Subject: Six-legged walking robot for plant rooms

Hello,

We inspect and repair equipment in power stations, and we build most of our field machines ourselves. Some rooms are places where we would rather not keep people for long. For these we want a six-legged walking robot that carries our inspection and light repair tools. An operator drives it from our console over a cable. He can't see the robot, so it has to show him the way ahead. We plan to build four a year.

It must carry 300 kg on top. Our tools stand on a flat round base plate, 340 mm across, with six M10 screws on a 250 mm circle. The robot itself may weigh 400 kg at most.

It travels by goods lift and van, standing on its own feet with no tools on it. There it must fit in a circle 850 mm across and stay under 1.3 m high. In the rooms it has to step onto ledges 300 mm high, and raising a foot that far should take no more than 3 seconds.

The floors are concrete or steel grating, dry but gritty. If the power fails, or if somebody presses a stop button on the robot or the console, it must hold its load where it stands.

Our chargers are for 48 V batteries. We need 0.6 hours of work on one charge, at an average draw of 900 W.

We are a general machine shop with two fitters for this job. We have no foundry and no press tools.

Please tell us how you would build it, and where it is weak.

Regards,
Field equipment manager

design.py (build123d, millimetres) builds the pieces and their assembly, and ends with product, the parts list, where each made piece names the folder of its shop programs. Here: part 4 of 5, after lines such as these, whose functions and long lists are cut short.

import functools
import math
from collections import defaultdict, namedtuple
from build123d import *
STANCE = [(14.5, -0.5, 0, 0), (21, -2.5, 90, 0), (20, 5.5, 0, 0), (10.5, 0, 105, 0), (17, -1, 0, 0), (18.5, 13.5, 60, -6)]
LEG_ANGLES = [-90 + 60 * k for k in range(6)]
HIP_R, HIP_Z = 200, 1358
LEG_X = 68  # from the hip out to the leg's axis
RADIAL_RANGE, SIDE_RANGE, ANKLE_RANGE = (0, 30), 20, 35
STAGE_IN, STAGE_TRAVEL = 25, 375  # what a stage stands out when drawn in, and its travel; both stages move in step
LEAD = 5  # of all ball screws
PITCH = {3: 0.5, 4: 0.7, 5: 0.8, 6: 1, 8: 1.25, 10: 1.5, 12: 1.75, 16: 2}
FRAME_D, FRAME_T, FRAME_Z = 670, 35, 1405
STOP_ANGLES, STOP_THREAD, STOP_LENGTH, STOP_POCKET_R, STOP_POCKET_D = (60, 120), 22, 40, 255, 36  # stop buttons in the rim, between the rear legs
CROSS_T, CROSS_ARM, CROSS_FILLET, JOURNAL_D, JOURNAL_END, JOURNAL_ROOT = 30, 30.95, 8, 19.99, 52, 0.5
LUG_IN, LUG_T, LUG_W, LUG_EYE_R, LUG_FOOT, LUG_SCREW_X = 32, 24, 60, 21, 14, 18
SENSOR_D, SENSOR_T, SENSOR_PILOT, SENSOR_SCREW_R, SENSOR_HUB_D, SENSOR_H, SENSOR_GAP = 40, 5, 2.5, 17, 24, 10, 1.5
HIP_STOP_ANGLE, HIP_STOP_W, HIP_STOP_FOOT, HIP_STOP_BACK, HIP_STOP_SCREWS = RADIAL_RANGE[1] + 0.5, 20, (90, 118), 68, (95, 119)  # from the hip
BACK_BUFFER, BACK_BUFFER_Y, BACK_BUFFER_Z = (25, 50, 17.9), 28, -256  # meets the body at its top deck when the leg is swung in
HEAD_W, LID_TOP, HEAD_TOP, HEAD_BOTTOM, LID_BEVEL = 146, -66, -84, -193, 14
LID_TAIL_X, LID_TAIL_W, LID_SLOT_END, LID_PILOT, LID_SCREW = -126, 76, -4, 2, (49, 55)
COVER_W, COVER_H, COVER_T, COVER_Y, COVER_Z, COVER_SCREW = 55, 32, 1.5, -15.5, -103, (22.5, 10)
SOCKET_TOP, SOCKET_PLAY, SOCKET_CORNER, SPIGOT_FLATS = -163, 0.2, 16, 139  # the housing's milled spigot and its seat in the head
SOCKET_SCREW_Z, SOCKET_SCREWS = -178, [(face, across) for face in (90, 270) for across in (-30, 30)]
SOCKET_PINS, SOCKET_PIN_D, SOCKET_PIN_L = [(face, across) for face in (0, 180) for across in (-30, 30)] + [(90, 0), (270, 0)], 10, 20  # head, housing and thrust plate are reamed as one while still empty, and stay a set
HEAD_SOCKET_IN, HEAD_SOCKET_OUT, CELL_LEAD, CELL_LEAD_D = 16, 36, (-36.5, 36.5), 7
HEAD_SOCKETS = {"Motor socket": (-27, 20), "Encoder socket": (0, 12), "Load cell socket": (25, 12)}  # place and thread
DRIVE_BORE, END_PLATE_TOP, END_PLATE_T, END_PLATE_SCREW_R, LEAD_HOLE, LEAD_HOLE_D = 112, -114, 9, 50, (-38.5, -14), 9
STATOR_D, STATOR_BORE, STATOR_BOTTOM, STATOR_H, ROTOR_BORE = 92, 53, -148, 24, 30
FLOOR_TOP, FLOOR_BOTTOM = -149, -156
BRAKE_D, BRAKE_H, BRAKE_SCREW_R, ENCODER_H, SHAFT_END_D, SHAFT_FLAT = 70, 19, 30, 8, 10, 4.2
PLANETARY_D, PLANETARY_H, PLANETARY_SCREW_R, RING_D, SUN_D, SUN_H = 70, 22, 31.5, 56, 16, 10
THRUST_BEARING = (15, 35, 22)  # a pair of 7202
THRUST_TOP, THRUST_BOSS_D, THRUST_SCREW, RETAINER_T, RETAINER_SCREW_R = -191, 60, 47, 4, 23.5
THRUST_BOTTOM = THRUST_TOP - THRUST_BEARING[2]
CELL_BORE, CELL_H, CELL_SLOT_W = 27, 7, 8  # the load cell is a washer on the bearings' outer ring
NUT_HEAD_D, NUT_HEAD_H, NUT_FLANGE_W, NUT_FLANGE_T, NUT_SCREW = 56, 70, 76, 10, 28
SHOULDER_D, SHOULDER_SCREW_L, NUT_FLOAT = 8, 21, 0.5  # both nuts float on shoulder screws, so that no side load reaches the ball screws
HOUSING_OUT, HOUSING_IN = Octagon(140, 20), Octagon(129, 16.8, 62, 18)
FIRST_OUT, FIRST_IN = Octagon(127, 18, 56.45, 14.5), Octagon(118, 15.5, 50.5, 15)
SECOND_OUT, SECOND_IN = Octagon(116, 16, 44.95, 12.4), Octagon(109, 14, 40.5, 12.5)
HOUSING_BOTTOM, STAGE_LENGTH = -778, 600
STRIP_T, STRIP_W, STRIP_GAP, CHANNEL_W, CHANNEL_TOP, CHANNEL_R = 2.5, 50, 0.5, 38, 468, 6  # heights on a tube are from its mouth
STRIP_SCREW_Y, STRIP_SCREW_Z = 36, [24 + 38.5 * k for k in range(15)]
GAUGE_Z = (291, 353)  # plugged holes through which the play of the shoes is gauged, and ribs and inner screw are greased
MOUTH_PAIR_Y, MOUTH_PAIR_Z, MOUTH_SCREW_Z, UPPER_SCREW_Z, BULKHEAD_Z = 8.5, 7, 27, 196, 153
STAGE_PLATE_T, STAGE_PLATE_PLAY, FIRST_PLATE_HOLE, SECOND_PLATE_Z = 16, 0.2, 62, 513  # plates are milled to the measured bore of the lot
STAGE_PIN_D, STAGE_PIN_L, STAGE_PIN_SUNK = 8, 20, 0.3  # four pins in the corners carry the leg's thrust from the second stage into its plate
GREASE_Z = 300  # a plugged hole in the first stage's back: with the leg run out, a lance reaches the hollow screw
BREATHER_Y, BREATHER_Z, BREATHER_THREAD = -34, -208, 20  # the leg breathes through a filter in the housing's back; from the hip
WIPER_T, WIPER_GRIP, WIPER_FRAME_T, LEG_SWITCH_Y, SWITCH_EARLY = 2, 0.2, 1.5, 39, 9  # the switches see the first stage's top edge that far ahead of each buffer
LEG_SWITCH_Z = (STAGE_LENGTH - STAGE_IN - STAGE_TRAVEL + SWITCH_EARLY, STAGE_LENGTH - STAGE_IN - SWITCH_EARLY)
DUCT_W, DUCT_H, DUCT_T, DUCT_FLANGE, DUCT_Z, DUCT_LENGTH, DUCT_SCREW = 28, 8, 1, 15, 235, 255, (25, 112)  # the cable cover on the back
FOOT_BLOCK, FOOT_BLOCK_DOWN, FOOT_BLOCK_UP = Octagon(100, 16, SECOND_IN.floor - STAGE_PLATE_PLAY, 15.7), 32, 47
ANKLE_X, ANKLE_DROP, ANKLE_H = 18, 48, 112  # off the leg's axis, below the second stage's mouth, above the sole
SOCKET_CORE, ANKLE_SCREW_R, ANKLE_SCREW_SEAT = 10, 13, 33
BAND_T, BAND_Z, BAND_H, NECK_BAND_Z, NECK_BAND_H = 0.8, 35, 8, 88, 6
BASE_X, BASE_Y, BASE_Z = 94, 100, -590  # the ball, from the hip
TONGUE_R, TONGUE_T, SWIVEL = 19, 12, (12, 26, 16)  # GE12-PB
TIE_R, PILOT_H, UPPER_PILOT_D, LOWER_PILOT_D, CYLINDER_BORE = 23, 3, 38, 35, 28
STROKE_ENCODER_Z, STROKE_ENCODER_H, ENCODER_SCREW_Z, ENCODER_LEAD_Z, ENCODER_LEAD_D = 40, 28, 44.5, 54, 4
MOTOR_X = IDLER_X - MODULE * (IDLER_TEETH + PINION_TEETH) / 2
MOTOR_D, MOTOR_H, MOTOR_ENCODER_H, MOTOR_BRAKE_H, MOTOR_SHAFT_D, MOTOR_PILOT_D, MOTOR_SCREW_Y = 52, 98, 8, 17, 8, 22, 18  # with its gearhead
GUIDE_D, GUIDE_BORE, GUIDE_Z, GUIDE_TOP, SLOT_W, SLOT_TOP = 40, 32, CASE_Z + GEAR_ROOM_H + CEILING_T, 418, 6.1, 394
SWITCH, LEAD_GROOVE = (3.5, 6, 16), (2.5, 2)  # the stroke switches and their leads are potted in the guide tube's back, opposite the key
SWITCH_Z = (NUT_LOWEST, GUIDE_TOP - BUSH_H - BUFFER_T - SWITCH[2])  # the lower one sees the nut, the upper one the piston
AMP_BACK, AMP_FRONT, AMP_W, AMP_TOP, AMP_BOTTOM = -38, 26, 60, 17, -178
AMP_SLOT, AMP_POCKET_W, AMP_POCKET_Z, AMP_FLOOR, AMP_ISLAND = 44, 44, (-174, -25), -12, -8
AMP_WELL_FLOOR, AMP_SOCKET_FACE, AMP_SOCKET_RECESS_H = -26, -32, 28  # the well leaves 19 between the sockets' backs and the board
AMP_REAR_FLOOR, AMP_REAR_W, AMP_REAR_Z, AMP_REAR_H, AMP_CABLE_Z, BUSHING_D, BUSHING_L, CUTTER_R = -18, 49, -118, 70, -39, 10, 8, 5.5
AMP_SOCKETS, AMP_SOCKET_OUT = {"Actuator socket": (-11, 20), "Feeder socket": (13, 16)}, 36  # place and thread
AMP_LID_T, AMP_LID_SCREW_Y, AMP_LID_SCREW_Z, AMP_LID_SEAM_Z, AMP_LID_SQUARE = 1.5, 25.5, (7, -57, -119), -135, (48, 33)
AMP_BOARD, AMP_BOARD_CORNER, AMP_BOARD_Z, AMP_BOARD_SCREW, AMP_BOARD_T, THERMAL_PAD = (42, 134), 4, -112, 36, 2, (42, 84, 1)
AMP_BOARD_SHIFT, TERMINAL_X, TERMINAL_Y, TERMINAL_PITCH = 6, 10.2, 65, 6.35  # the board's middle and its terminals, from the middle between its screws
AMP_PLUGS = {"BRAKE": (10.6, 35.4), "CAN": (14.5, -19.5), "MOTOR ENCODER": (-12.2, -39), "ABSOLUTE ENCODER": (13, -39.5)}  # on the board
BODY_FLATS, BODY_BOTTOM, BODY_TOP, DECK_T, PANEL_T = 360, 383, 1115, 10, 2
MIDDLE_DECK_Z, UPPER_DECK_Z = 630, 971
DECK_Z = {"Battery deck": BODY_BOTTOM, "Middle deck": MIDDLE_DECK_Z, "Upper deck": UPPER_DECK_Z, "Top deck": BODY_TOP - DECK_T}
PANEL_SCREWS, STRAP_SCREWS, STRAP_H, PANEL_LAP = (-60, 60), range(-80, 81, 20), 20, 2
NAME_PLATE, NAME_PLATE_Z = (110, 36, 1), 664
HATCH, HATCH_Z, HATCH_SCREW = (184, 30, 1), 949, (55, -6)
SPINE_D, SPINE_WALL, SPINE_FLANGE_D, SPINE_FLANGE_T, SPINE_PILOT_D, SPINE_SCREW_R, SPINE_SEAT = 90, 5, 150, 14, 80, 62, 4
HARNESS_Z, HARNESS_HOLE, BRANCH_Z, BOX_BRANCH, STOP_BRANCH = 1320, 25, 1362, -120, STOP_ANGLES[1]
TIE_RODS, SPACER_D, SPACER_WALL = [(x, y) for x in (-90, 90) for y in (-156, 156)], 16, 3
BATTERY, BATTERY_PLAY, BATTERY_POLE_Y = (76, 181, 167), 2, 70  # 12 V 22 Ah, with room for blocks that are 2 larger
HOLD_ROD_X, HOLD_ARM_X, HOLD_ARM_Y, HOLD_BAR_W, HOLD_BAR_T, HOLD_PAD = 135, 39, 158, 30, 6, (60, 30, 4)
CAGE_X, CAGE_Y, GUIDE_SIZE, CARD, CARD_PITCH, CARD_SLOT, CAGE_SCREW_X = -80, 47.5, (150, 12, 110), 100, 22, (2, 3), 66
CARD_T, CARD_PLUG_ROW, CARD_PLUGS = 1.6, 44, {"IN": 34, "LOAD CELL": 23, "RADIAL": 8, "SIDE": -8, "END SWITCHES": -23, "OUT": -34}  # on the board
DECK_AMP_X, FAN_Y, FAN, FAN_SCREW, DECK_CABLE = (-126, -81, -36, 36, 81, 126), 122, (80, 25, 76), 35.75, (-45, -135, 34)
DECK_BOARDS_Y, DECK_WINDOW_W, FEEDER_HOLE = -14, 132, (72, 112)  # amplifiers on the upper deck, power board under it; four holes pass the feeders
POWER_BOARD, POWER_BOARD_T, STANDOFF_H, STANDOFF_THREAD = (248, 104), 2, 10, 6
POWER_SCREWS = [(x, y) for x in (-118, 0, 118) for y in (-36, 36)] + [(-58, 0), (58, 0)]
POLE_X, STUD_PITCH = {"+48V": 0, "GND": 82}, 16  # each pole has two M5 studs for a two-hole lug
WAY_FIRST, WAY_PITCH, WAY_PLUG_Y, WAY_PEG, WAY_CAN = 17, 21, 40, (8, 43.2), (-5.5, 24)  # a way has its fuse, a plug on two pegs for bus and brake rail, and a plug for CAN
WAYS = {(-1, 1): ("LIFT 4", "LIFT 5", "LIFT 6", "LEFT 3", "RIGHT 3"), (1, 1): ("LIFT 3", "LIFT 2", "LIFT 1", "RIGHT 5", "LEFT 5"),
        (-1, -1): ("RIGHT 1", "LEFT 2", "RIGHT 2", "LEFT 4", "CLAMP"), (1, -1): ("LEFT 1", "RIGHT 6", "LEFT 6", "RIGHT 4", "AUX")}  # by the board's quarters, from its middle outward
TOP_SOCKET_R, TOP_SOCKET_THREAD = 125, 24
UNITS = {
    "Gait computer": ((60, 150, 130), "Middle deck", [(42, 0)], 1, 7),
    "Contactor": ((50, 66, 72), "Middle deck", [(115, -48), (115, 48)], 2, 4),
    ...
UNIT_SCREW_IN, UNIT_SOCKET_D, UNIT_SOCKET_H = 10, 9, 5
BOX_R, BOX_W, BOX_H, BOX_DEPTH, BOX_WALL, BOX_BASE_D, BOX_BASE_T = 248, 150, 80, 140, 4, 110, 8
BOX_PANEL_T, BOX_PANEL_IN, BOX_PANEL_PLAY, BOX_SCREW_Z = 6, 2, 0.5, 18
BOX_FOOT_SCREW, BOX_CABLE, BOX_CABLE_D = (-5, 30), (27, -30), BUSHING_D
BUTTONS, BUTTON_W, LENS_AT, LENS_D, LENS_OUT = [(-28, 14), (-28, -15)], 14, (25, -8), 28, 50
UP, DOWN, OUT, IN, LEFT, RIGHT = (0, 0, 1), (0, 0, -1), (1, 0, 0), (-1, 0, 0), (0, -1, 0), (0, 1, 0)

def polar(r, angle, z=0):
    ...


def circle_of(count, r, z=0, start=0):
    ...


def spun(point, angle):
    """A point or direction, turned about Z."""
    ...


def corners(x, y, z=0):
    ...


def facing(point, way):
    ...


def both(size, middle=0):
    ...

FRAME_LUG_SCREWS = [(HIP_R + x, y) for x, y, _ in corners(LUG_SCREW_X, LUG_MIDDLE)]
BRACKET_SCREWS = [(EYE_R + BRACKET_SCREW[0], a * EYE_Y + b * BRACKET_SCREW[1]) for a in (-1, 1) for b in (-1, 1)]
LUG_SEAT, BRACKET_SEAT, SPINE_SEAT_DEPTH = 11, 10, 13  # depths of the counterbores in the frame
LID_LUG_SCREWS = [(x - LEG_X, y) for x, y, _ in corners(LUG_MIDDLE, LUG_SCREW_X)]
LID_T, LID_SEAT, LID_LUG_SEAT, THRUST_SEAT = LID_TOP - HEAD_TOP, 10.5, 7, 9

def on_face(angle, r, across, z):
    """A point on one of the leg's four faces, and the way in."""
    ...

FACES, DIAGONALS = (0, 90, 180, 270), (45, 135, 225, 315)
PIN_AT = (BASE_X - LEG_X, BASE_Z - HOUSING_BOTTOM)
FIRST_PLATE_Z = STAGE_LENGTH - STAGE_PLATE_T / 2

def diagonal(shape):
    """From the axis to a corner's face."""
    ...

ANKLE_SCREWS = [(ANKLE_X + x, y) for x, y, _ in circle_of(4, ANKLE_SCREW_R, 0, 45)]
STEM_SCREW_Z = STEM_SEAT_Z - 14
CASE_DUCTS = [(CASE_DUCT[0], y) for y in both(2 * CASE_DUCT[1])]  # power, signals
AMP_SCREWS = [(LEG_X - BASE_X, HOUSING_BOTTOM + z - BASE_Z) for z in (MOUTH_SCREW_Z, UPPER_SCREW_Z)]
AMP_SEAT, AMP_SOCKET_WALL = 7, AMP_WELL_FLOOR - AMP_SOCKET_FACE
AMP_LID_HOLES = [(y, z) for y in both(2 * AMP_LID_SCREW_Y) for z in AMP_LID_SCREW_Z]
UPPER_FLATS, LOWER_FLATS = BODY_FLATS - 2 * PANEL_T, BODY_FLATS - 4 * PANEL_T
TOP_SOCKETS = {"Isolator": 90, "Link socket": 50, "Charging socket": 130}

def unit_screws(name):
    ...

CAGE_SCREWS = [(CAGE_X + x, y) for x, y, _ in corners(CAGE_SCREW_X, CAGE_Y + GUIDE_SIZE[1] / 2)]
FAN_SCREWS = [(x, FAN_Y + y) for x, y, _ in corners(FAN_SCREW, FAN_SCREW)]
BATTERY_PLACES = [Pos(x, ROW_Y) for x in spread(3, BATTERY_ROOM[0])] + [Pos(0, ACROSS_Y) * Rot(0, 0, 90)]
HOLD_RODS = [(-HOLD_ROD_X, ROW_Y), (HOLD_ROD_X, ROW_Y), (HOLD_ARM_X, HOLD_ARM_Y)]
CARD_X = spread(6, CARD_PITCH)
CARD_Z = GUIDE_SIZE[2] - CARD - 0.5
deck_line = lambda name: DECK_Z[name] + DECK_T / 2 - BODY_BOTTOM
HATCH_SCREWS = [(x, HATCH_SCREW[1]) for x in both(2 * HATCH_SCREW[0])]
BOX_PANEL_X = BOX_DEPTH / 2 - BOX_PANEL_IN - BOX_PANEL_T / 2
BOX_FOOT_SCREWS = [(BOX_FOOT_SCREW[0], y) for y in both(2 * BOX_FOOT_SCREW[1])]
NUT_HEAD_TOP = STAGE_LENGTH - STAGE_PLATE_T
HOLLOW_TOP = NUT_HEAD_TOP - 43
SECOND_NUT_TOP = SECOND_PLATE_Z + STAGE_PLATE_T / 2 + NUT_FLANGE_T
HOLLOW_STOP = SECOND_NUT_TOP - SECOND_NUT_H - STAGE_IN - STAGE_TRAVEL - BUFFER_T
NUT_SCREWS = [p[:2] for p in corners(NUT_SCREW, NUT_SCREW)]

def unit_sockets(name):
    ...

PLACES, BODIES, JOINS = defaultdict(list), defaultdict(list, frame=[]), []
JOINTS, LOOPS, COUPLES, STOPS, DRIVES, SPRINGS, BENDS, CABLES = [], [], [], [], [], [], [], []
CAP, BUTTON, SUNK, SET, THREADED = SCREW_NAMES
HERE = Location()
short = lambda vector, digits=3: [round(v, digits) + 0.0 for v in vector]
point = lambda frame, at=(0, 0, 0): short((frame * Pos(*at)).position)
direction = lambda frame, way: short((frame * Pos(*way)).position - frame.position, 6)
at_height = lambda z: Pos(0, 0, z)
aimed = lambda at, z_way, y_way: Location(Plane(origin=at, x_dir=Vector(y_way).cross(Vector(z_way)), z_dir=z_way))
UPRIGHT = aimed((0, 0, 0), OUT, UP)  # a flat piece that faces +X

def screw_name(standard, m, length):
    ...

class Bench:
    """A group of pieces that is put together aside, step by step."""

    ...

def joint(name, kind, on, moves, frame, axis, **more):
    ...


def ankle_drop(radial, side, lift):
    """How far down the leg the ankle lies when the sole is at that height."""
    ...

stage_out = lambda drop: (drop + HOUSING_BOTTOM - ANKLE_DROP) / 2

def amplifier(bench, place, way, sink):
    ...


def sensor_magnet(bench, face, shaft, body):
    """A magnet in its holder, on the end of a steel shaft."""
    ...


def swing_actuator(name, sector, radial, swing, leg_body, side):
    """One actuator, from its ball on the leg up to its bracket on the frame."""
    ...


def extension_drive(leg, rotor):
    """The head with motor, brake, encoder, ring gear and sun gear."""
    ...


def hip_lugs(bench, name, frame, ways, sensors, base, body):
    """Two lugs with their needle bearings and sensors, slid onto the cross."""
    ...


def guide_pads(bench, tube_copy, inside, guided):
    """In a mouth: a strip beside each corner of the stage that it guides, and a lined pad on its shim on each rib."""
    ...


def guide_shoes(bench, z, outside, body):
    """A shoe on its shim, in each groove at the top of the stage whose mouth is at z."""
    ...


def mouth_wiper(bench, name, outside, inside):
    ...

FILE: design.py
def walking_leg(number):
    radial, swing, lift, lean = STANCE[number - 1]
    name, sector = f"leg {number}", Rot(0, 0, LEG_ANGLES[number - 1])
    hip = sector * Pos(HIP_R, 0, HIP_Z)
    cross_frame = hip * Rot(0, -radial, 0)
    leg_frame = cross_frame * Rot(swing, 0, 0)
    column, out = leg_frame * Pos(LEG_X, 0, 0), stage_out(ankle_drop(radial, swing, lift))
    cross, rotor, spindle, first, hollow, second, foot = (f"{name} {part}" for part in ("cross", "rotor", "inner screw", "first stage", "hollow screw", "second stage", "foot"))
    mouth, first_mouth, second_mouth = (at_height(HOUSING_BOTTOM - k * out) for k in range(3))
    z1, z2 = first_mouth.position.Z, second_mouth.position.Z
    pair = [(y, MOUTH_PAIR_Z) for y in both(2 * MOUTH_PAIR_Y)]
    b = Bench(name, column, name, 1400)

    # nested ball screws with the plates of both stages
    inner_screw, first_nut, hollow_screw, second_nut = b.unit([("Inner ball screw", HERE, spindle), ("First stage nut", first_mouth, first), ("Hollow ball screw", first_mouth, hollow), ("Second stage nut", at_height(z2 + SECOND_NUT_TOP), second)])
    first_plate = b.put("First stage plate", at_height(z1 + FIRST_PLATE_Z), body=first)
    b.from_side("Shoulder screw, thread lock", SHOULDER_SCREW_L, [(x, y, z1 + NUT_HEAD_TOP - NUT_FLANGE_T) for x, y in NUT_SCREWS], DOWN, first)
    upper_buffer = b.put("Upper leg buffer", at_height(z1 + STAGE_LENGTH), body=first, join=(first_plate, "glue"))
    second_plate = b.put("Second stage plate", at_height(z2 + SECOND_PLATE_Z), DOWN, second)
    b.from_side("Shoulder screw, thread lock", SHOULDER_SCREW_L, [(x, y, z2 + SECOND_NUT_TOP) for x, y in NUT_SCREWS], UP, second)
    lower_buffer = b.put("Lower leg buffer", at_height(z1 + HOLLOW_STOP), DOWN, hollow)
    b.put("Stop nut, thread lock", at_height(z1 + HOLLOW_STOP - 7), DOWN, hollow, (lower_buffer, "glue"))

    # The locknut is tightened and the carrier pressed on in the open; the head then slides on, as its gears are turned into mesh.
    t = b.aside("bearings")
    t.put("Bearing retainer", at_height(THRUST_BOTTOM - RETAINER_T))
    _, inner = t.unit([("Leg bearing outer ring", at_height(THRUST_BOTTOM), name), ("Leg bearing inner ring", at_height(THRUST_BOTTOM), spindle)])
    b.take(t)
    b.put("Leg locknut, thread lock", at_height(THRUST_TOP), body=spindle)
    b.put("Load cell", at_height(THRUST_TOP))  # the retainer's screws are tightened until it reads 4 kN, through the outer ring, which slides in its seat
    thrust_plate = b.put("Thrust plate", at_height(SOCKET_TOP))
    b.from_side(screw_name(SUNK, 4, 12), 12, circle_of(4, RETAINER_SCREW_R, THRUST_BOTTOM - RETAINER_T), DOWN)
    carrier = b.put("Planet carrier", at_height(FLOOR_BOTTOM), body=spindle, join=(inner_screw, "press"))
    head, motor, sun = extension_drive(b, rotor)
    b.take(head)
    b.screws(CAP, 8, 35, corners(THRUST_SCREW, THRUST_SCREW, HEAD_BOTTOM + THRUST_SEAT), DOWN)
    JOINS.append([inner, inner_screw, "press"])

    # second stage and foot block
    second_tube = b.put("Second stage", second_mouth, DOWN, second)
    b.put("Bulkhead", at_height(z2 + BULKHEAD_Z), DOWN, second)
    f, ankle = b.aside("foot block", second_mouth, second), Pos(ANKLE_X, 0, -ANKLE_DROP)
    foot_block = f.put("Foot block")
    f.put("Ankle socket", ankle, DOWN)  # the cap goes onto it with thread lock
    f.screws(CAP, 5, 30, [(x, y, FOOT_BLOCK_UP - ANKLE_SCREW_SEAT) for x, y in ANKLE_SCREWS])
    f.put("Ankle felt ring", ankle, DOWN)
    f.put("Foot seal", at_height(FOOT_BLOCK_UP), join=(foot_block, "glue"))
    b.take(f, DOWN)
    b.on_faces(SUNK, 5, 12, SECOND_OUT.floor, [(0, z2 + z) for z in (MOUTH_SCREW_Z, BULKHEAD_Z, SECOND_PLATE_Z)], second)
    b.on_faces(SUNK, 3, 10, SECOND_OUT.floor, [(y, z2 + z) for y, z in pair], second)
    for angle in DIAGONALS:
        way = spun(OUT, angle)
        b.put("Stage pin", facing(polar(diagonal(SECOND_OUT) - STAGE_PIN_SUNK, angle, z2 + SECOND_PLATE_Z), way), way, second, (second_plate, "press"))
    guide_shoes(b, z2, SECOND_OUT, second)

    # first stage
    s = b.aside("first stage tube", first_mouth, first)
    first_tube = s.put("First stage")
    guide_pads(s, first_tube, FIRST_IN, SECOND_OUT)
    s.on_faces(SUNK, 5, 10, FIRST_OUT.floor, [(0, MOUTH_SCREW_Z)])
    s.on_faces(SUNK, 3, 10, FIRST_OUT.floor, pair)
    s.on_faces(SUNK, 5, 6, FIRST_OUT.floor, [(0, UPPER_SCREW_Z)])
    s.on_faces(SUNK, 5, 6, FIRST_OUT.floor, [(0, GREASE_Z)], faces=[180])
    stage_wiper = mouth_wiper(s, "Stage wiper", FIRST_OUT, FIRST_IN)
    b.take(s, DOWN)
    b.on_faces(SUNK, 5, 12, FIRST_OUT.floor, [(0, z1 + FIRST_PLATE_Z)], first)
    guide_shoes(b, z1, FIRST_OUT, first)

    # housing with face strips and amplifier boxes
    h, half = b.aside("housing", mouth), HOUSING_OUT.flats / 2
    tube_copy = h.put("Leg housing")
    guide_pads(h, tube_copy, HOUSING_IN, FIRST_OUT)
    h.on_faces(BUTTON, 3, 12, half, pair)
    h.on_faces(BUTTON, 5, 12, half, [(0, MOUTH_SCREW_Z)], faces=[0, 180])
    h.on_faces(BUTTON, 5, 8, half, [(0, z) for z in (UPPER_SCREW_Z, *GAUGE_Z)], faces=[0])
    h.on_faces(BUTTON, 5, 8, half, [(0, UPPER_SCREW_Z)], faces=[180])
    h.several("Face strip", [Pos(half, 0, 0) * UPRIGHT, aimed((half + STRIP_T, 0, 0), IN, UP)], OUT)
    h.on_faces(BUTTON, 3, 6, half + STRIP_T, [(y, z) for y in both(2 * STRIP_SCREW_Y) for z in STRIP_SCREW_Z], faces=[0])
    for switch, z in zip(("Leg limit switch", "Upper leg limit switch"), LEG_SWITCH_Z):
        h.put(switch, facing((-half, LEG_SWITCH_Y, z), IN), IN)
    h.put("Breather", facing((-half, BREATHER_Y, BREATHER_Z - HOUSING_BOTTOM), IN), IN)
    h.put("Cable cover", aimed((-half, 0, DUCT_Z + DUCT_LENGTH / 2), IN, UP), IN)
    h.on_faces(BUTTON, 3, 5, half + DUCT_T, [(y, DUCT_Z + DUCT_LENGTH / 2 + z) for y, z, _ in corners(*DUCT_SCREW)], faces=[180])
    h.several("Back buffer", [aimed((-half, y, BACK_BUFFER_Z - HOUSING_BOTTOM), IN, UP) for y in both(2 * BACK_BUFFER_Y)], IN, join=(tube_copy, "glue"))
    BENDS.extend([[mouth_wiper(h, "Housing wiper", HOUSING_OUT, HOUSING_IN), first_tube], [stage_wiper, second_tube]])
    boxes = {}
    for side, word in ((-1, "left"), (1, "right")):
        a = h.aside(f"{word} box", Pos(PIN_AT[0], side * BASE_Y, PIN_AT[1]))
        boxes[side] = a.put("Amplifier box")
        for socket, (y, _) in AMP_SOCKETS.items():
            a.put(socket, facing((AMP_SOCKET_FACE, y, AMP_CABLE_Z), IN), IN)
        amplifier(a, Pos(AMP_ISLAND, 0, AMP_BOARD_Z) * UPRIGHT, OUT, boxes[side])
        a.put("Amplifier lid", Pos(AMP_FRONT, 0, 0) * UPRIGHT, OUT)
        a.screws(BUTTON, 3, 6, [(AMP_FRONT + AMP_LID_T, y, z) for y, z in AMP_LID_HOLES], OUT)
        h.take(a, (0, side, 0))
        for (x, z), length in zip(AMP_SCREWS, (65, 60)):
            h.screws(CAP, 5, length, [(PIN_AT[0] + x, side * (BASE_Y + AMP_W / 2 - AMP_SEAT), PIN_AT[1] + z)], (0, side, 0))
    b.take(h, DOWN)
    for angle, across in SOCKET_SCREWS:
        b.on_faces(BUTTON, 6, 20, HEAD_W / 2, [(across, SOCKET_SCREW_Z)], faces=[angle])
    for angle, across in SOCKET_PINS:
        way = spun(OUT, angle)
        b.put("Socket pin", facing(on_face(angle, HEAD_W / 2, across, SOCKET_SCREW_Z)[0], way), way, join=(thrust_plate, "press"))

    # foot
    ball_frame = Pos(*point(column * second_mouth * ankle)) * Rot(0, lean, 0)
    f = Bench(f"{name} foot", ball_frame * at_height(-ANKLE_H), foot, 200)
    f.put("Ankle cap", f.frame.inverse() * column * second_mouth * ankle, body=second)
    stem, leg_axis = Vector(direction(ball_frame, UP)), Vector(direction(column, UP))
    tilt = stem.get_angle(leg_axis)
    f.step([f.copy("Ankle ball", at_height(ANKLE_H))], direction(f.frame.inverse() * column, UP), turn={"at": point(ball_frame), "axis": short(stem.cross(leg_axis).normalized(), 6), "angle": round(tilt, 4)})
    p = f.aside("pad")
    pad = p.put("Foot pad")
    boot = p.put("Foot boot", join=(pad, "press"))  # it is pulled over the pad, and held by its two bands
    p.put("Foot band", at_height(BAND_Z), join=(boot, "clamp"))
    p.put("Neck band", at_height(NECK_BAND_Z) * Rot(0, 0, -135), join=(boot, "clamp"))
    f.take(p, DOWN)
    f.screws(CAP, 8, 25, [(0, 0, STEM_SCREW_Z)], DOWN)
    f.put("Sole", way=DOWN, join=(pad, "glue"))
    b.take(f, DOWN)

    # hip
    l, centre = b.aside("hip"), Pos(-LEG_X, 0, 0)
    to_cross = column.inverse() * cross_frame
    cross_copy = l.put("Hip cross", to_cross, body=cross)
    for way in (IN, LEFT, RIGHT):
        sensor_magnet(l, to_cross * facing(tuple(Vector(way) * JOURNAL_END), way), cross_copy, cross)
    hip_lugs(l, "Leg lug", centre, (IN, OUT), ("Hip angle sensor", None), DOWN, name)
    lid = l.put("Head lid", at_height(HEAD_TOP), DOWN)
    l.put("Lid buffer", Pos(sum(HIP_STOP_FOOT) / 2 - LEG_X, 0, LID_TOP), join=(lid, "glue"))
    l.screws(CAP, 8, 25, [(x, y, HEAD_TOP + LID_LUG_SEAT) for x, y in LID_LUG_SCREWS], DOWN)
    b.take(l)
    b.screws(CAP, 10, 25, corners(*LID_SCREW, LID_TOP - LID_SEAT))
    hip_lugs(b, "Frame lug", column.inverse() * hip, (LEFT, RIGHT), ("Hip angle sensor", "Hip limit switch"), UP, "frame")

    radial_joint = joint(f"{name} radial swing", "hinge", "frame", cross, hip, LEFT, range=[limit - radial for limit in RADIAL_RANGE])
    side_joint = joint(f"{name} side swing", "hinge", cross, name, cross_frame, OUT, range=[-SIDE_RANGE - swing, SIDE_RANGE - swing])
    travel = short([STAGE_IN - out, STAGE_IN + STAGE_TRAVEL - out])
    extension = joint(f"{name} extension", "slide", name, first, column * mouth, DOWN, range=travel)
    joint(second, "slide", first, second, column * first_mouth, DOWN, range=travel)
    joint(spindle, "hinge", name, spindle, column * at_height(THRUST_TOP), UP)
    joint(rotor, "hinge", name, rotor, column * at_height(FLOOR_TOP), UP)
    joint(hollow, "hinge", first, hollow, column * at_height(z1 + HOLLOW_TOP), UP)
    play = math.floor(ANKLE_RANGE - tilt)  # the ball tilts 35 degrees from the leg's axis; this is what the stance leaves on every side
    joint(f"{name} ankle", "ball", second, foot, ball_frame, UP, range=[-play, play], holds_by="load", after={extension: -40})  # a lifted foot hangs level by its weight
    STOPS.extend([{"joint": extension, "at": travel[0], "between": [upper_buffer, thrust_plate]}, {"joint": extension, "at": travel[1], "between": [second_nut, lower_buffer]}])
    COUPLES.extend([{"follows": spindle, "drive": extension, "ratio": 360 / LEAD, "between": [inner_screw, first_nut], "unit": True},
                    {"follows": rotor, "drive": spindle, "ratio": 1 + RING_D / SUN_D, "between": [sun, carrier], "unit": True},
                    {"follows": hollow, "drive": spindle, "ratio": 1, "between": [hollow_screw, inner_screw], "unit": True},
                    {"follows": second, "drive": hollow, "ratio": LEAD / 360, "between": [second_nut, hollow_screw], "unit": True}])

    # swing actuators
    motors = []
    for side, word in ((-1, "left"), (1, "right")):
        actuator, by, swivel_ball = swing_actuator(f"{name} {word} actuator", sector, radial, swing, name, side)
        b.take(actuator, None, path=b.path((0, 0, 2 * TONGUE_R + 4), (0, side * 200, 0)))
        pin = b.put("Swivel pin", facing((PIN_AT[0], side * (BASE_Y + AMP_W / 2), BASE_Z), (0, side, 0)), (0, side, 0), join=(boxes[side], "press"))
        JOINS.append([swivel_ball, pin, "glue"])  # with a retaining compound that can be undone
        motors.append(by)
    # Both actuators work both swings, in step for the radial one and against each other sideways; the ratings are the least over the range
    # Each pushes with 6.0 kN, 8.7 kN at peak: 0.65 and 0.95 N m through 9:1 onto a lead of 5, at 81% in all.
    DRIVES.extend([{"joint": radial_joint, "by": motors[0], "with": side_joint, "rated": 1050, "peak": 1530, "speed": 40, "brake": True},
                   {"joint": side_joint, "by": motors[1], "with": radial_joint, "rated": 1270, "peak": 1850, "speed": 40, "brake": True},
                   # 2 and 3 N m (20 and 30 A) through 4.5:1 onto a lead of 5, at 80%: 87% for gears and screws, the rest for guides and wipers.
                   # Stated at the first stage: the foot moves twice as fast, with half the force (160 mm/s lifted, 4.5 kN, 6.6 kN at peak)
                   {"joint": extension, "by": motor, "rated": 9000, "peak": 13200, "speed": 80, "brake": True}])
    leg_cables(number, sector, column, name)
    return b


def unit_places(name):
    _, on, places, *_ = UNITS[name]
    return [Pos(x, y, DECK_Z[on]) * (Rot(0, 180, 0) if on == "Top deck" else at_height(DECK_T)) for x, y in places]


POWER_FRAME = Pos(0, DECK_BOARDS_Y, UPPER_DECK_Z - STANDOFF_H) * Rot(0, 180, 0)  # fuses and plugs face down into the middle bay


def equipment_body():
    b = Bench("body", HERE, "frame", 800)
    top_of = lambda name: DECK_Z[name] + DECK_T
    spacers = lambda name, on, more=0: b.several(name, [Pos(x, y, top_of(on) + more) for x, y in TIE_RODS])

    def decked(name):
        d = b.aside(name.lower(), at_height(DECK_Z[name]))
        d.put(name)
        way, back, under = (DOWN, UP, DECK_T) if name == "Top deck" else (UP, DOWN, 0)
        for unit in (unit for unit in UNITS if UNITS[unit][1] == name):
            d.several(unit, [d.frame.inverse() * place for place in unit_places(unit)], way)
            d.screws(CAP, 4, 16, [(x, y, under) for x, y in unit_screws(unit)], back)
        return d

    b.put("Battery deck", at_height(BODY_BOTTOM))
    b.screws(THREADED, 6, 200, [(x, y, BODY_BOTTOM + 201) for x, y in HOLD_RODS])
    b.screws(THREADED, 8, 745, [(x, y, BODY_BOTTOM + 746) for x, y in TIE_RODS])
    b.put("Battery stop", at_height(top_of("Battery deck")))
    for place in BATTERY_PLACES:
        c = b.aside(f"battery {len(PLACES['Battery']) + 1}", at_height(top_of("Battery deck")) * place, reach=250)
        c.put("Battery band", way=DOWN, join=(c.put("Battery"), "glue"))
        b.take(c)
    h = b.aside("battery bar", at_height(top_of("Battery deck") + BATTERY[2] + HOLD_PAD[2]))
    bar = h.put("Battery bar")
    h.several("Battery pad", [place * at_height(-HOLD_PAD[2]) for place in BATTERY_PLACES[:3] + [Pos(HOLD_ARM_X, 0) * BATTERY_PLACES[3]]], DOWN, join=(bar, "glue"))
    b.take(h)
    b.several("Lock nut M6", [h.frame * Pos(x, y, HOLD_BAR_T) for x, y in HOLD_RODS])
    spacers("Lower spacer", "Battery deck", HOLD_BAR_T)

    d = decked("Middle deck")
    d.put("Battery cable bushing", Pos(*DECK_CABLE[:2], DECK_T), join=("Middle deck-1", "press"))
    d.several("Card guide", [Pos(CAGE_X, 0, DECK_T) * Rot(0, 0, angle) * Pos(0, CAGE_Y, 0) for angle in (0, 180)])
    d.screws(CAP, 4, 20, [(x, y, 0) for x, y in CAGE_SCREWS], DOWN)
    d.several("Leg controller", [Pos(CAGE_X + x - CARD_T / 2, 0, DECK_T + CARD_Z + CARD / 2) * UPRIGHT for x in CARD_X])
    d.several("Card keeper", [Pos(CAGE_X, y, DECK_T + GUIDE_SIZE[2]) for y in both(2 * CAGE_Y + GUIDE_SIZE[1])])
    d.screws(BUTTON, 4, 12, [(x, y, DECK_T + GUIDE_SIZE[2] + PANEL_T) for x, y in CAGE_SCREWS])
    b.take(d)
    spacers("Middle spacer", "Middle deck")

    d = decked("Upper deck")
    d.put("Harness bushing", Pos(0, -FAN_Y, DECK_T), join=("Upper deck-1", "press"))
    d.several("Battery cable bushing", [Pos(*at) for at in corners(*FEEDER_HOLE, DECK_T)], join=("Upper deck-1", "press"))
    d.several("Standoff", [facing((x, DECK_BOARDS_Y + y, 0), DOWN) for x, y in POWER_SCREWS], DOWN)
    d.put("Power board", d.frame.inverse() * POWER_FRAME, DOWN)
    d.screws(CAP, 3, 8, [(x, DECK_BOARDS_Y + y, -STANDOFF_H - POWER_BOARD_T) for x, y in POWER_SCREWS], DOWN)
    for x in DECK_AMP_X:
        amplifier(d, Pos(x, DECK_BOARDS_Y, DECK_T), UP, "Upper deck-1")
    d.put("Fan", Pos(0, FAN_Y, DECK_T))
    d.screws(CAP, 4, 35, [(x, y, DECK_T + FAN[1]) for x, y in FAN_SCREWS])
    b.take(d)
    spacers("Upper spacer", "Upper deck")

    s = b.aside("spine")
    spine = s.put("Spine tube", at_height(BODY_TOP + SPINE_FLANGE_T - SPINE_SEAT))
    s.put("Spine flange", at_height(BODY_TOP), DOWN, join=(spine, "weld"))
    s.put("Spine flange", at_height(FRAME_Z) * Rot(180, 0, 0), join=(spine, "weld"))
    for angle in LEG_ANGLES:
        s.put("Spine bushing", facing(polar(SPINE_D / 2, angle, HARNESS_Z), spun(OUT, angle)), spun(OUT, angle), join=(spine, "press"))
    for angle in (BOX_BRANCH, STOP_BRANCH):
        s.put("Cable bushing", facing(polar(SPINE_D / 2, angle, BRANCH_Z), spun(OUT, angle)), spun(OUT, angle), join=(spine, "press"))
    d = decked("Top deck")
    for name, angle in TOP_SOCKETS.items():
        d.put(name, Pos(*polar(TOP_SOCKET_R, angle, DECK_T)))
    d.take(s)
    d.screws(CAP, 8, 20, circle_of(6, SPINE_SCREW_R), DOWN)
    b.take(d)
    b.several("Lock nut M8", [Pos(x, y, BODY_TOP) for x, y in TIE_RODS])

    for angle in LEG_ANGLES:
        on_side = lambda r, z: Rot(0, 0, angle) * Pos(r, 0, z) * UPRIGHT
        line = lambda name, across: [(y, BODY_BOTTOM + deck_line(name)) for y in across]
        way, inner, outer = spun(OUT, angle), UPPER_FLATS / 2, BODY_FLATS / 2
        b.put("Battery panel", on_side(LOWER_FLATS / 2, BODY_BOTTOM), way)
        panel = b.put("Vent panel", on_side(inner, BODY_BOTTOM), way)
        b.put("Panel strap", on_side(outer, UPPER_DECK_Z + DECK_T / 2), way)
        b.put("Hatch", on_side(outer, HATCH_Z), way)
        b.on_faces(BUTTON, 3, 5, outer + HATCH[2], [(x, HATCH_Z + y) for x, y in HATCH_SCREWS], faces=[angle])
        b.on_faces(BUTTON, 4, 10, inner, line("Battery deck", PANEL_SCREWS), faces=[angle])
        b.on_faces(BUTTON, 4, 12, outer, line("Middle deck", PANEL_SCREWS), faces=[angle])
        b.on_faces(BUTTON, 4, 12, outer + PANEL_T, line("Upper deck", STRAP_SCREWS), faces=[angle])
        b.on_faces(BUTTON, 4, 10, outer, line("Top deck", PANEL_SCREWS), faces=[angle])
    b.put("Name plate", on_side(outer, NAME_PLATE_Z), way, join=(panel, "glue"))
    return b


BOX_FRAME = Rot(0, 0, LEG_ANGLES[0]) * Pos(BOX_R, 0, FRAME_Z + FRAME_T + BOX_BASE_T + BOX_H / 2)


def sensor_box(robot):
    b = Bench("sensor box", BOX_FRAME, "frame", 200)
    b.steps = robot.steps
    b.put("Sensor base", at_height(-BOX_H / 2 - BOX_BASE_T))
    box = b.put("Sensor box")
    b.put("Cable bushing", Pos(*BOX_CABLE, BOX_WALL - BOX_H / 2), None, join=(box, "press"))
    b.steps[-1]["path"] = b.path((0, 0, 10), (120, 0, 0))
    b.screws(CAP, 6, 25, [(x, y, BOX_WALL - BOX_H / 2) for x, y in BOX_FOOT_SCREWS])
    f = b.aside("front", Pos(BOX_PANEL_X, 0, 0) * UPRIGHT)
    f.put("Front panel")
    f.several("Push button", [Pos(*at, BOX_PANEL_T / 2) for at in BUTTONS])
    f.put("Camera", Pos(*LENS_AT, BOX_PANEL_T / 2))
    b.take(f, OUT)
    b.put("Rear panel", aimed((-BOX_PANEL_X, 0, 0), IN, UP), IN)
    for way in (LEFT, RIGHT):
        b.screws(BUTTON, 3, 10, [(x, way[1] * BOX_W / 2, z) for x, z, _ in corners(BOX_PANEL_X, BOX_SCREW_Z)], way)


@functools.cache
def whole_robot():
    b, top = Bench("robot", HERE, "frame", 300), FRAME_Z + FRAME_T
    b.put("Top frame", at_height(FRAME_Z))
    b.take(equipment_body(), DOWN)
    b.screws(CAP, 8, 35, circle_of(6, SPINE_SCREW_R, top - SPINE_SEAT_DEPTH))
    for angle in STOP_ANGLES:
        b.put("Emergency stop button", facing(polar(FRAME_D / 2, angle, FRAME_Z + FRAME_T / 2), spun(OUT, angle)), spun(OUT, angle))
    for number, angle in enumerate(LEG_ANGLES, 1):
        b.put("Hip stop", Rot(0, 0, angle) * Pos(HIP_R, 0, HIP_Z), DOWN)
        b.screws(CAP, 10, 40, [polar(HIP_R + x, angle, top - LUG_SEAT) for x in HIP_STOP_SCREWS])
        b.take(walking_leg(number), None, path=[[0, 0, -90], short(polar(700, angle))])
        b.screws(CAP, 10, 35, [spun((*p, top - LUG_SEAT), angle) for p in FRAME_LUG_SCREWS])
        b.screws(CAP, 8, 40, [spun((*p, top - BRACKET_SEAT), angle) for p in BRACKET_SCREWS])
    sensor_box(b)
    body_cables()
    return b.steps


# ================================================================ cables
POWER, HYBRID, FEEDER, MOTOR_CABLE, ENCODER_CABLE, LINK, SIGNAL, CORE, TAIL, FINE_LEAD = 8, 10, 7, 7, 5, 4, 3, 3, 2, 1.2  # diameters; a core is one wire of 2.5 mm2
BEND = 3.4  # radius, in diameters
LOWER_LANE, WAY_LANE, UPPER_LANE, BATTERY_LANE = 815, 900, 1048, 598  # heights at which cables cross the bays
TERMINAL_TOP, PLUG_TOP, TAIL_HEIGHT = 22, 7, 29  # on an amplifier, from its thermal pad
WAY_TOP = 16  # plugs and studs of the power board
DECK_PASSES = []


def on(body, frame, *points):
    return [(body, Vector(point(frame, p))) for p in points]


def fixed(*points):
    return on("frame", HERE, *points)


def bent(d, route):
    """Points and directions along a route of straight runs, with a bend at each corner."""
    bodies, points = zip(*route)
    ways = [(b - a).normalized() for a, b in zip(points, points[1:])]
    through = [(bodies[0], points[0], ways[0])]
    for body, corner, before, after in zip(bodies[1:], points[1:], ways, ways[1:]):
        setback = BEND * d * math.tan(math.radians(before.get_angle(after)) / 2)
        through += [(body, corner - before * setback, before), (body, corner + after * setback, after)][setback < 0.5:]
    return through + [(bodies[-1], points[-1], ways[-1])]


def cable(d, route, finish="black rubber"):
    CABLES.append({"d": d, "finish": finish, "through": [[body, short(at, 2), short(way)] for body, at, way in bent(d, route)]})


def socket_of(unit, k, copy=0):
    x, y, z = unit_sockets(unit)[k]
    return point(unit_places(unit)[copy], (x, y, z + UNIT_SOCKET_H))


def card_socket(number, plug):
    return (CAGE_X + CARD_X[number - 1] + 5, CARD_PLUGS[plug], MIDDLE_DECK_Z + DECK_T + CARD_Z + CARD / 2 + CARD_PLUG_ROW + 3)


def deck_amplifier(number, x, y, z=TERMINAL_TOP):
    return (DECK_AMP_X[number - 1] + x, DECK_BOARDS_Y + y, UPPER_DECK_Z + DECK_T + z)


def tails(body, board, start, ends):
    """The thin cores of the cables that end at a board go on to their plugs; start is their way to the top of the terminals."""
    for x, plug in ends:
        to = AMP_PLUGS[plug]
        cable(TAIL, on(body, board, *[(x, y, z) for y, z in start], (x, start[-1][0], TAIL_HEIGHT), (x, TERMINAL_Y - 14, TAIL_HEIGHT), (*to, TAIL_HEIGHT), (*to, PLUG_TOP)))


def way_place(name):
    """The quarter of the power board that a way lies in, and its number there."""
    return next((*quarter, names.index(name)) for quarter, names in WAYS.items() if name in names)


def on_way(name, x=0, y=WAY_PLUG_Y, z=WAY_TOP):
    half, row, k = way_place(name)
    return point(POWER_FRAME, (half * (WAY_FIRST + k * WAY_PITCH) + row * x, row * y, z))


def from_way(name):
    """From a plug of the power board up through its quarter's hole in the upper deck."""
    half, row, k = way_place(name)
    u, v, _ = polar(9, 162 - 72 * k)
    return across(on_way(name), (-half * (FEEDER_HOLE[0] + u), row * (FEEDER_HOLE[1] + v), UPPER_LANE), WAY_LANE)


def feeder(name, d, route):
    """Bus, brake rail and CAN for one amplifier; the CAN pair has its own plug."""
    cable(d, from_way(name) + route)
    cable(TAIL, across(on_way(name), on_way(name, *WAY_CAN, PLUG_TOP - 1), WAY_LANE + 30))


def across(a, b, height):
    return fixed(a, (*a[:2], height), (*b[:2], height), b)


def up_through_deck(a):
    """From a socket of the middle bay through the next free place in the upper deck's opening."""
    k = len(DECK_PASSES)
    x, y, _ = polar(31 * math.sqrt(1 - k / 46), 137.5 * k)
    DECK_PASSES.append(a)
    lane = LOWER_LANE + k
    return fixed(a, (*a[:2], lane), (x, y - FAN_Y, lane + 50), (x, y - FAN_Y, UPPER_LANE))


def onto(b):
    return fixed((*b[:2], UPPER_LANE), b)


def through_spine(sector, r, y, z, rise=0):
    """Up the spine at radius r, and out of the leg's hole at y, z from its middle."""
    return on("frame", sector, (r, y, UPPER_LANE + rise), (r, y, HARNESS_Z + z))

def actuator_cables(frame, case, box, leg):
    """Three cables leave the actuator's plug: motor and brake; motor encoder and switches; stroke encoder."""
    socket_y, plug_x = AMP_SOCKETS["Actuator socket"][0], AMP_SOCKET_FACE - AMP_SOCKET_OUT
    far, near = plug_x - 26, plug_x - 15
    from_plug = lambda y, z, back: on(leg, box, (plug_x, socket_y + y, AMP_CABLE_Z + z), (back, socket_y + y, AMP_CABLE_Z + z))
    encoder_z = GUIDE_Z + MOTOR_H + MOTOR_ENCODER_H / 2
    on_motor = lambda r, angle, z: tuple(Vector(polar(r, angle, z)) + Vector(MOTOR_X, 0, 0))
    up_the_duct = lambda duct, end: on(case, frame, (far, duct[1] / 2, 30), (*duct, 100), (*duct, end[2] - 20), end)
    cable(MOTOR_CABLE, from_plug(-4.5, 0, far) + up_the_duct(CASE_DUCTS[0], on_motor(MOTOR_D / 2, -40, encoder_z - 10)))
    cable(ENCODER_CABLE, from_plug(5, -2, far) + up_the_duct(CASE_DUCTS[1], on_motor(MOTOR_D / 2 - 3, 40, encoder_z + 1)))
    cable(ENCODER_LEAD_D, from_plug(2, 5, near) + on(case, frame, (near, 0, ENCODER_LEAD_Z), (-LOWER_PILOT_D / 2, 0, ENCODER_LEAD_Z)))

    # From the sockets' backs the cores rise in the well, pass the board's end, and turn down into the terminals.
    board, sockets, floor = box * Pos(AMP_ISLAND, 0, AMP_BOARD_Z) * UPRIGHT, AMP_CABLE_Z - AMP_BOARD_Z, AMP_WELL_FLOOR - AMP_ISLAND
    for (y, _), terminal in zip(AMP_SOCKETS.values(), both(2 * TERMINAL_X)):
        for k in (-1, 0, 1):
            x = terminal + k * TERMINAL_PITCH
            cable(CORE, on(leg, board, (y + 4 * k, sockets + 3, floor), (y + 4 * k, sockets + 3, floor + 6), (x, sockets + 11, floor + 15), (x, sockets + 11, 12), (x, TERMINAL_Y + 5, 12)))
    tails(leg, board, [(sockets - 3, floor), (sockets - 3, floor + 6), (sockets + 5, floor + 14)], [(-7, "BRAKE"), (-13.4, "MOTOR ENCODER"), (-7, "ABSOLUTE ENCODER"), (13.4, "CAN")])

    # Each switch's lead is potted in the guide tube's groove as far as the housing's notch; the two lie in series.
    x = LEAD_GROOVE[1] / 2 - GUIDE_D / 2
    for start, z in zip((SWITCH_Z[0] + SWITCH[2], SWITCH_Z[1]), (encoder_z, encoder_z + 2)):
        cable(FINE_LEAD, on(case, frame, (x, 0, start), (x, 0, z), on_motor(MOTOR_D / 2 - 5, 0, z)))


def leg_cables(number, sector, column, leg):
    back, head_back = -(HOUSING_OUT.flats + DUCT_H) / 2, -HEAD_W / 2
    loop = lambda y, low: on("frame", sector, (75, y, HARNESS_Z - 6), (75, y, low), (130, y, low))

    # feeders of the swing amplifiers
    for side, word in ((-1, "LEFT"), (1, "RIGHT")):
        y, z, plug_y = side * 4, BASE_Z + AMP_CABLE_Z, side * BASE_Y + AMP_SOCKETS["Feeder socket"][0]
        down_the_leg = on(leg, column, (back - 58, y, -150), (back, y, -150), (back, y, z), (back, plug_y, z), (PIN_AT[0] + AMP_SOCKET_FACE - AMP_SOCKET_OUT, plug_y, z))
        feeder(f"{word} {number}", FEEDER, through_spine(sector, 20, y, -6) + loop(y, 1155) + down_the_leg)

    # extension motor and brake
    plug, inside = (lambda name, x=x: (head_back + x, HEAD_SOCKETS[name][0], COVER_Z) for x in (-HEAD_SOCKET_OUT, HEAD_SOCKET_IN))
    moved = lambda at, x, z=0: (at[0] + x, at[1], at[2] + z)
    up_to = lambda name, behind, under: on(leg, column, moved(plug(name), -behind, -under), moved(plug(name), -behind), plug(name))
    feeder(f"LIFT {number}", POWER, onto(deck_amplifier(number, TERMINAL_X, TERMINAL_Y)))
    tails("frame", Pos(*deck_amplifier(number, 0, 0, 0)), [(TERMINAL_Y, TERMINAL_TOP)], [(-TERMINAL_X, "BRAKE"), (TERMINAL_X, "CAN")])
    from_deck = lambda *at: onto(deck_amplifier(number, *at))[::-1]
    cable(HYBRID, from_deck(-TERMINAL_X, TERMINAL_Y) + through_spine(sector, 10, -3.5, 4.5, 20) + on("frame", sector, (82, -3.5, HARNESS_Z + 4.5), (82, -18, 1150)) + up_to("Motor socket", 36, 90))
    start = inside("Motor socket")
    for u, v, _ in circle_of(3, 2):  # the three phases
        x, y, z = LEAD_HOLE[0] + u, LEAD_HOLE[1] + v, COVER_Z + u
        cable(CORE, on(leg, column, (start[0], start[1] + v, z), (start[0] + 8, start[1] + v, z), (x, y, z), (x, y, STATOR_BOTTOM + STATOR_H)))
    cable(TAIL, on(leg, column, start, moved(start, 10), polar(BRAKE_D / 2, 225, COVER_Z)))

    # its encoder has a screened cable of three pairs, and a socket of its own
    out_of_spine = through_spine(sector, 32, 2.5, 8.6) + on("frame", sector, (88, 2.5, HARNESS_Z + 8.6), (88, 0, 1205))
    cable(LINK, from_deck(*AMP_PLUGS["ABSOLUTE ENCODER"], PLUG_TOP) + out_of_spine + up_to("Encoder socket", 30, 45))
    start, encoder = inside("Encoder socket"), (-BRAKE_D / 2, 0, END_PLATE_TOP + BRAKE_H + ENCODER_H / 2)
    cable(TAIL, on(leg, column, start, moved(start, 5), moved(encoder, -5), encoder))

    # load cell
    start = inside("Load cell socket")
    from_card = lambda name, across_hole, z: up_through_deck(card_socket(number, name)) + through_spine(sector, 28, across_hole, z)
    cable(LINK, from_card("LOAD CELL", 6, 5.5) + on("frame", sector, (80, 6, HARNESS_Z + 5.5), (80, 18, 1205)) + up_to("Load cell socket", 30, 45))
    cell_z = THRUST_TOP + CELL_H / 2
    cable(TAIL, on(leg, column, start, moved(start, 8), (*CELL_LEAD, COVER_Z), (*CELL_LEAD, cell_z), polar(THRUST_BEARING[1] / 2, Vector(CELL_LEAD).get_angle(Vector(OUT)), cell_z)))

    # hip angle sensors; the hip's limit switch and the leg's two lie in series
    sensor = LUG_IN + LUG_T + SENSOR_H
    to_lug = lambda side, z: on("frame", sector, (140, side * (sensor + 13), z), (HIP_R, side * (sensor + 13), z), (HIP_R, side * sensor, z))
    cable(SIGNAL, from_card("RADIAL", -9, -1) + on("frame", sector, (90, -9, HARNESS_Z - 1)) + to_lug(-1, HIP_Z))
    cable(SIGNAL, from_card("SIDE", 4.5, 0) + on("frame", sector, (60, 4.5, HARNESS_Z), (60, 8.5, 1270), (105, 8.5, 1270)) + on(leg, column, (-LEG_X - sensor - 22, 0, 0), (-LEG_X - sensor, 0, 0)))
    cable(SIGNAL, from_card("END SWITCHES", 9, 0) + on("frame", sector, (90, 9, HARNESS_Z)) + to_lug(1, HIP_Z + 4))
    upper, lower = ((back, LEG_SWITCH_Y - 6, HOUSING_BOTTOM + z) for z in LEG_SWITCH_Z[::-1])
    down_from_hip = to_lug(1, HIP_Z - 4)[::-1] + on("frame", sector, (95, 35, 1300), (95, 30, 1180), (130, 12, 1180))
    cable(SIGNAL, down_from_hip + on(leg, column, (back - 58, 12, -165), (back, 12, -165), (back, 12, upper[2]), upper))
    cable(SIGNAL, on(leg, column, upper, (back, 11, upper[2]), (back, 11, lower[2]), lower))


def body_cables():
    red = "red rubber"
    pole = lambda k, side: tuple(point(BATTERY_PLACES[k], (0, side * BATTERY_POLE_Y, BODY_BOTTOM + DECK_T + BATTERY[2] + 8)))
    under_top = lambda name, dx=0: tuple(Vector(polar(TOP_SOCKET_R, TOP_SOCKETS[name], BODY_TOP - 30)) + Vector(dx, 0, 0))
    round_the_spine = lambda x: fixed((x, -50, UPPER_LANE), (x, 60, UPPER_LANE))
    stud = lambda net: point(POWER_FRAME, (POLE_X[net], 0, WAY_TOP))
    first, second = (lambda k, copy=copy: socket_of("Contactor", k, copy) for copy in range(2))  # main contact from 0 to 6 and 7; 1 coil; 2 and 3 auxiliary, 4 and 5 mirror contact

    # 48 V
    for k, (side, next_side) in enumerate(((1, 1), (-1, -1), (1, -1))):
        cable(POWER, across(pole(k, side), pole(k + 1, next_side), BATTERY_LANE))
    x, y, _ = DECK_CABLE
    fuse_in = socket_of("Main fuse", 0)
    cable(POWER, across(pole(3, 1), (x - 5, y + 5, 670), BATTERY_LANE)[:3] + across((x - 5, y + 5, 670), fuse_in, 712)[1:], red)
    cable(POWER, fixed(pole(0, -1), (*pole(0, -1)[:2], BATTERY_LANE)) + across((x + 5, y - 5, BATTERY_LANE + 6), stud("GND"), WAY_LANE - 12))
    cable(POWER, up_through_deck(socket_of("Main fuse", 1)) + round_the_spine(70) + onto(under_top("Isolator", 6)), red)
    cable(POWER, up_through_deck(first(0)) + round_the_spine(-70) + onto(under_top("Isolator", -6)), red)
    cable(POWER, across(first(6), second(7), 750), red)
    cable(POWER, across(second(0), stud("+48V"), WAY_LANE - 12), red)
    cable(LINK, across(first(7), socket_of("Precharge relay", 0), 770), red)
    cable(LINK, across(socket_of("Precharge relay", 2), second(0), 770), red)
    cable(LINK, across(under_top("Isolator", -6), socket_of("Branch fuses", 2), UPPER_LANE), red)
    cable(LINK, up_through_deck(socket_of("Logic converter", 2)) + round_the_spine(-60) + onto(socket_of("Branch fuses", 3)), red)
    cable(LINK, across(socket_of("Logic converter", 1), on_way("AUX", -3, WAY_PLUG_Y - 3), WAY_LANE - 20))
    cable(LINK, across(under_top("Charging socket"), socket_of("Branch fuses", 1), UPPER_LANE), red)
    cable(LINK, across(socket_of("Branch fuses", 0), under_top("Isolator", 6), UPPER_LANE), red)
    cable(LINK, from_way("AUX") + onto(under_top("Charging socket", 6)))
    cable(LINK, from_way("CLAMP") + onto(socket_of("Braking clamp", 0)))

    # brakes and gate drivers: from the battery's side, through the auxiliary contacts of both contactors
    cable(LINK, across(under_top("Isolator", -6), socket_of("Branch fuses", 4), UPPER_LANE - 6), red)
    cable(LINK, up_through_deck(first(2)) + round_the_spine(-50) + onto(socket_of("Branch fuses", 5)), red)
    cable(LINK, across(first(3), second(2), 778), red)
    cable(LINK, across(second(3), on_way("AUX", 3, WAY_PLUG_Y + 3), WAY_LANE - 25), red)

    # The safety relay closes the first contactor and the precharge relay; the timer closes the second contactor a second later.
    relay = lambda k: socket_of("Safety relay", k)
    cable(SIGNAL, across(relay(4), first(1), 790))
    cable(SIGNAL, across(relay(2), socket_of("Precharge relay", 1), 785))
    cable(SIGNAL, across(relay(5), socket_of("Timer relay", 0), 775))
    cable(SIGNAL, across(socket_of("Timer relay", 1), second(1), 794))
    for a, b in ((relay(7), first(4)), (first(5), second(4)), (second(5), relay(8))):  # both mirror contacts in series: a welded contactor bars the next start
        cable(SIGNAL, across(a, b, 799))
    cable(SIGNAL, across(relay(3), socket_of("Gait computer", 0), 795))

    # 24 V, each branch behind its own fuse, and signals
    fused = lambda k: socket_of("Logic fuses", k)
    cable(LINK, across(socket_of("Logic converter", 0), fused(4), 720))
    cable(LINK, across(fused(0), card_socket(1, "IN"), 780))
    cable(LINK, up_through_deck(fused(1)) + onto((0, FAN_Y - FAN[0] / 2 + 1, UPPER_DECK_Z + DECK_T + FAN[1])))
    cable(LINK, across(fused(2), relay(0), 805))
    cable(LINK, across(fused(3), socket_of("Gait computer", 6), 805))
    cable(LINK, across(socket_of("Gait computer", 1), card_socket(1, "IN"), 800))
    for number in range(1, len(CARD_X)):  # supply and CAN, from card to card
        cable(SIGNAL, across(card_socket(number, "OUT"), card_socket(number + 1, "IN"), 765))
    cable(LINK, across(card_socket(len(CARD_X), "OUT"), on_way("AUX", *WAY_CAN, PLUG_TOP - 1), WAY_LANE - 30))
    cable(LINK, up_through_deck(socket_of("Gait computer", 2)) + onto(socket_of("Inclinometer", 0)))
    cable(LINK, up_through_deck(socket_of("Gait computer", 5)) + round_the_spine(80)[:1] + onto(under_top("Link socket")))

    # stop buttons: the console's and the two in the rim lie in series
    branch = lambda angle, u, v: on("frame", Rot(0, 0, angle), (0, u, UPPER_LANE), (0, u, BRANCH_Z + v), (90, u, BRANCH_Z + v), (150, u, FRAME_Z - 12 + v))
    rise = STOP_POCKET_R - 5
    to_stop = lambda angle, u: on("frame", Rot(0, 0, angle), (rise, u, FRAME_Z - 12), (rise, u, FRAME_Z + FRAME_T / 2), (FRAME_D / 2 - STOP_LENGTH, u, FRAME_Z + FRAME_T / 2))
    cable(LINK, up_through_deck(socket_of("Safety relay", 6)) + round_the_spine(90)[:1] + onto(under_top("Link socket", 6)))
    cable(LINK, up_through_deck(socket_of("Safety relay", 1)) + branch(STOP_BRANCH, 0, 0) + to_stop(STOP_BRANCH, 2.1))
    cable(LINK, to_stop(STOP_BRANCH, -2.1)[::-1] + fixed(*[polar(115, angle, FRAME_Z - 12) for angle in STOP_ANGLES[::-1]]) + to_stop(STOP_ANGLES[0], 0))

    # sensor box
    front, (x, y) = Rot(0, 0, LEG_ANGLES[0]), BOX_CABLE
    behind = lambda at, length: [(x - 22, at[0], at[1]), (BOX_PANEL_X + BOX_PANEL_T / 2 - length, *at)]
    ends = [(3, [(x, y, -24), (-12, y, -24), (-12, *LENS_AT), behind(LENS_AT, 50)[1]]), (4, [(x, y, BUTTONS[0][1]), behind(BUTTONS[0], 24)[1]])]
    for (socket, end), u in zip(ends, both(3.4)):
        under_frame = on("frame", front, (BOX_R + x + u, -76, FRAME_Z - 12), (BOX_R + x + u, y - 24, FRAME_Z + 8), (BOX_R + x + u, y, FRAME_Z + 8))
        cable(SIGNAL, up_through_deck(socket_of("Gait computer", socket)) + branch(BOX_BRANCH, u, 0) + under_frame + on("frame", BOX_FRAME * Pos(u, 0, 0), *end[:1]) + on("frame", BOX_FRAME, *end[1:]))
    cable(SIGNAL, on("frame", BOX_FRAME, *behind(BUTTONS[0], 24)[::-1], *behind(BUTTONS[1], 24)))


# ================================================================ what the pieces are
AL, AL_STRONG, AL_SHEET = "aluminium 6061-T6", "aluminium 7075-T6", "aluminium 5052-H32"
STAINLESS, BRONZE, GEAR_STEEL = "stainless steel 303", "phosphor bronze", "case-hardening steel 16MnCr5"
BLACK, DARK, GREY = "#1c1c1e anodised aluminium", "#3c3e42 anodised aluminium", "#8c8f94 anodised aluminium"
MADE = {
    (AL, BLACK): ["Top frame", "Spine tube", "Spine flange", "Sensor box", "Sensor base", "Foot block", "Guide tube", "Foot pad", "Hip stop"],
    (AL, GREY): ["Leg head", "Actuator housing", "Gear plate", "Top plate", "Amplifier box", "Front panel", "Rear panel"],
    (AL, "aluminium"): ["Motor end plate", "Thrust plate", "First stage plate", "Second stage plate", "Bulkhead", "Lower spacer", "Middle spacer", "Upper spacer", "Magnet holder"],
    (AL_STRONG, BLACK): ["Frame lug", "Leg lug"],
    (AL_STRONG, GREY): ["Head lid", "Encoder box"],
    (AL, DARK): ["Leg housing", "First stage", "Second stage"],
    (AL_SHEET, GREY): ["Face strip", "Head cover", "Vent panel", "Hatch"],
    (AL_SHEET, DARK): ["Amplifier lid", "Cable cover"],
    (AL_SHEET, BLACK): ["Battery panel", "Panel strap", "Top deck", "Battery deck"],
    (AL_SHEET, "aluminium"): ["Middle deck", "Upper deck", "Battery bar", "Battery stop", "Card keeper", "Name plate"],
    (STAINLESS, "stainless steel"): ["Eye bracket", "Rod fork", "Swivel pin", "Thrust cylinder", "Motor shaft", "Guide pad"],
    ("stainless steel 304", "stainless steel"): ["Pad shim", "Shoe shim"],
    ("steel C45", "blackened steel"): ["Bearing retainer"],
    ("stainless steel 304", "blackened steel"): ["Housing wiper frame", "Stage wiper frame"],
    ("alloy steel 42CrMo4", "nickel"): ["Eye block"],
    (BRONZE, "bronze"): ["Piston", "Rod bush", "Ankle socket"],
    (BRONZE, "black paint"): ["Ankle cap"],
    (GEAR_STEEL, "blackened steel"): ["Hip cross", "Screw wheel", "Idler gear", "Motor pinion", "Ankle ball"],
    ("hardened shaft steel", "chrome"): ["Push rod"],
    ("rubber EPDM", "black rubber"): ["Sole", "Foot boot", "Housing wiper", "Stage wiper", "Foot seal", "Lead grommet"],
    ("acetal (POM)", "white plastic"): ["Card guide"],
    ("phenolic laminate", "brown plastic"): ["Guide shoe"],  # the bearing grade, with PTFE
    ("FR4", "green plastic"): ["Servo amplifier", "Leg controller", "Power board"],
}


def thread(male, d, pitch, start, end):
    ends = [[0, 0, p] if isinstance(p, (int, float)) else short(p) for p in (start, end)]
    return {"male": male, "d": d, "pitch": pitch, "from": ends[0], "to": ends[1]}


def taps(points, m, depth):
    return [thread(False, m, PITCH[m], p, (p[0], p[1], p[2] + depth)) for p in points]
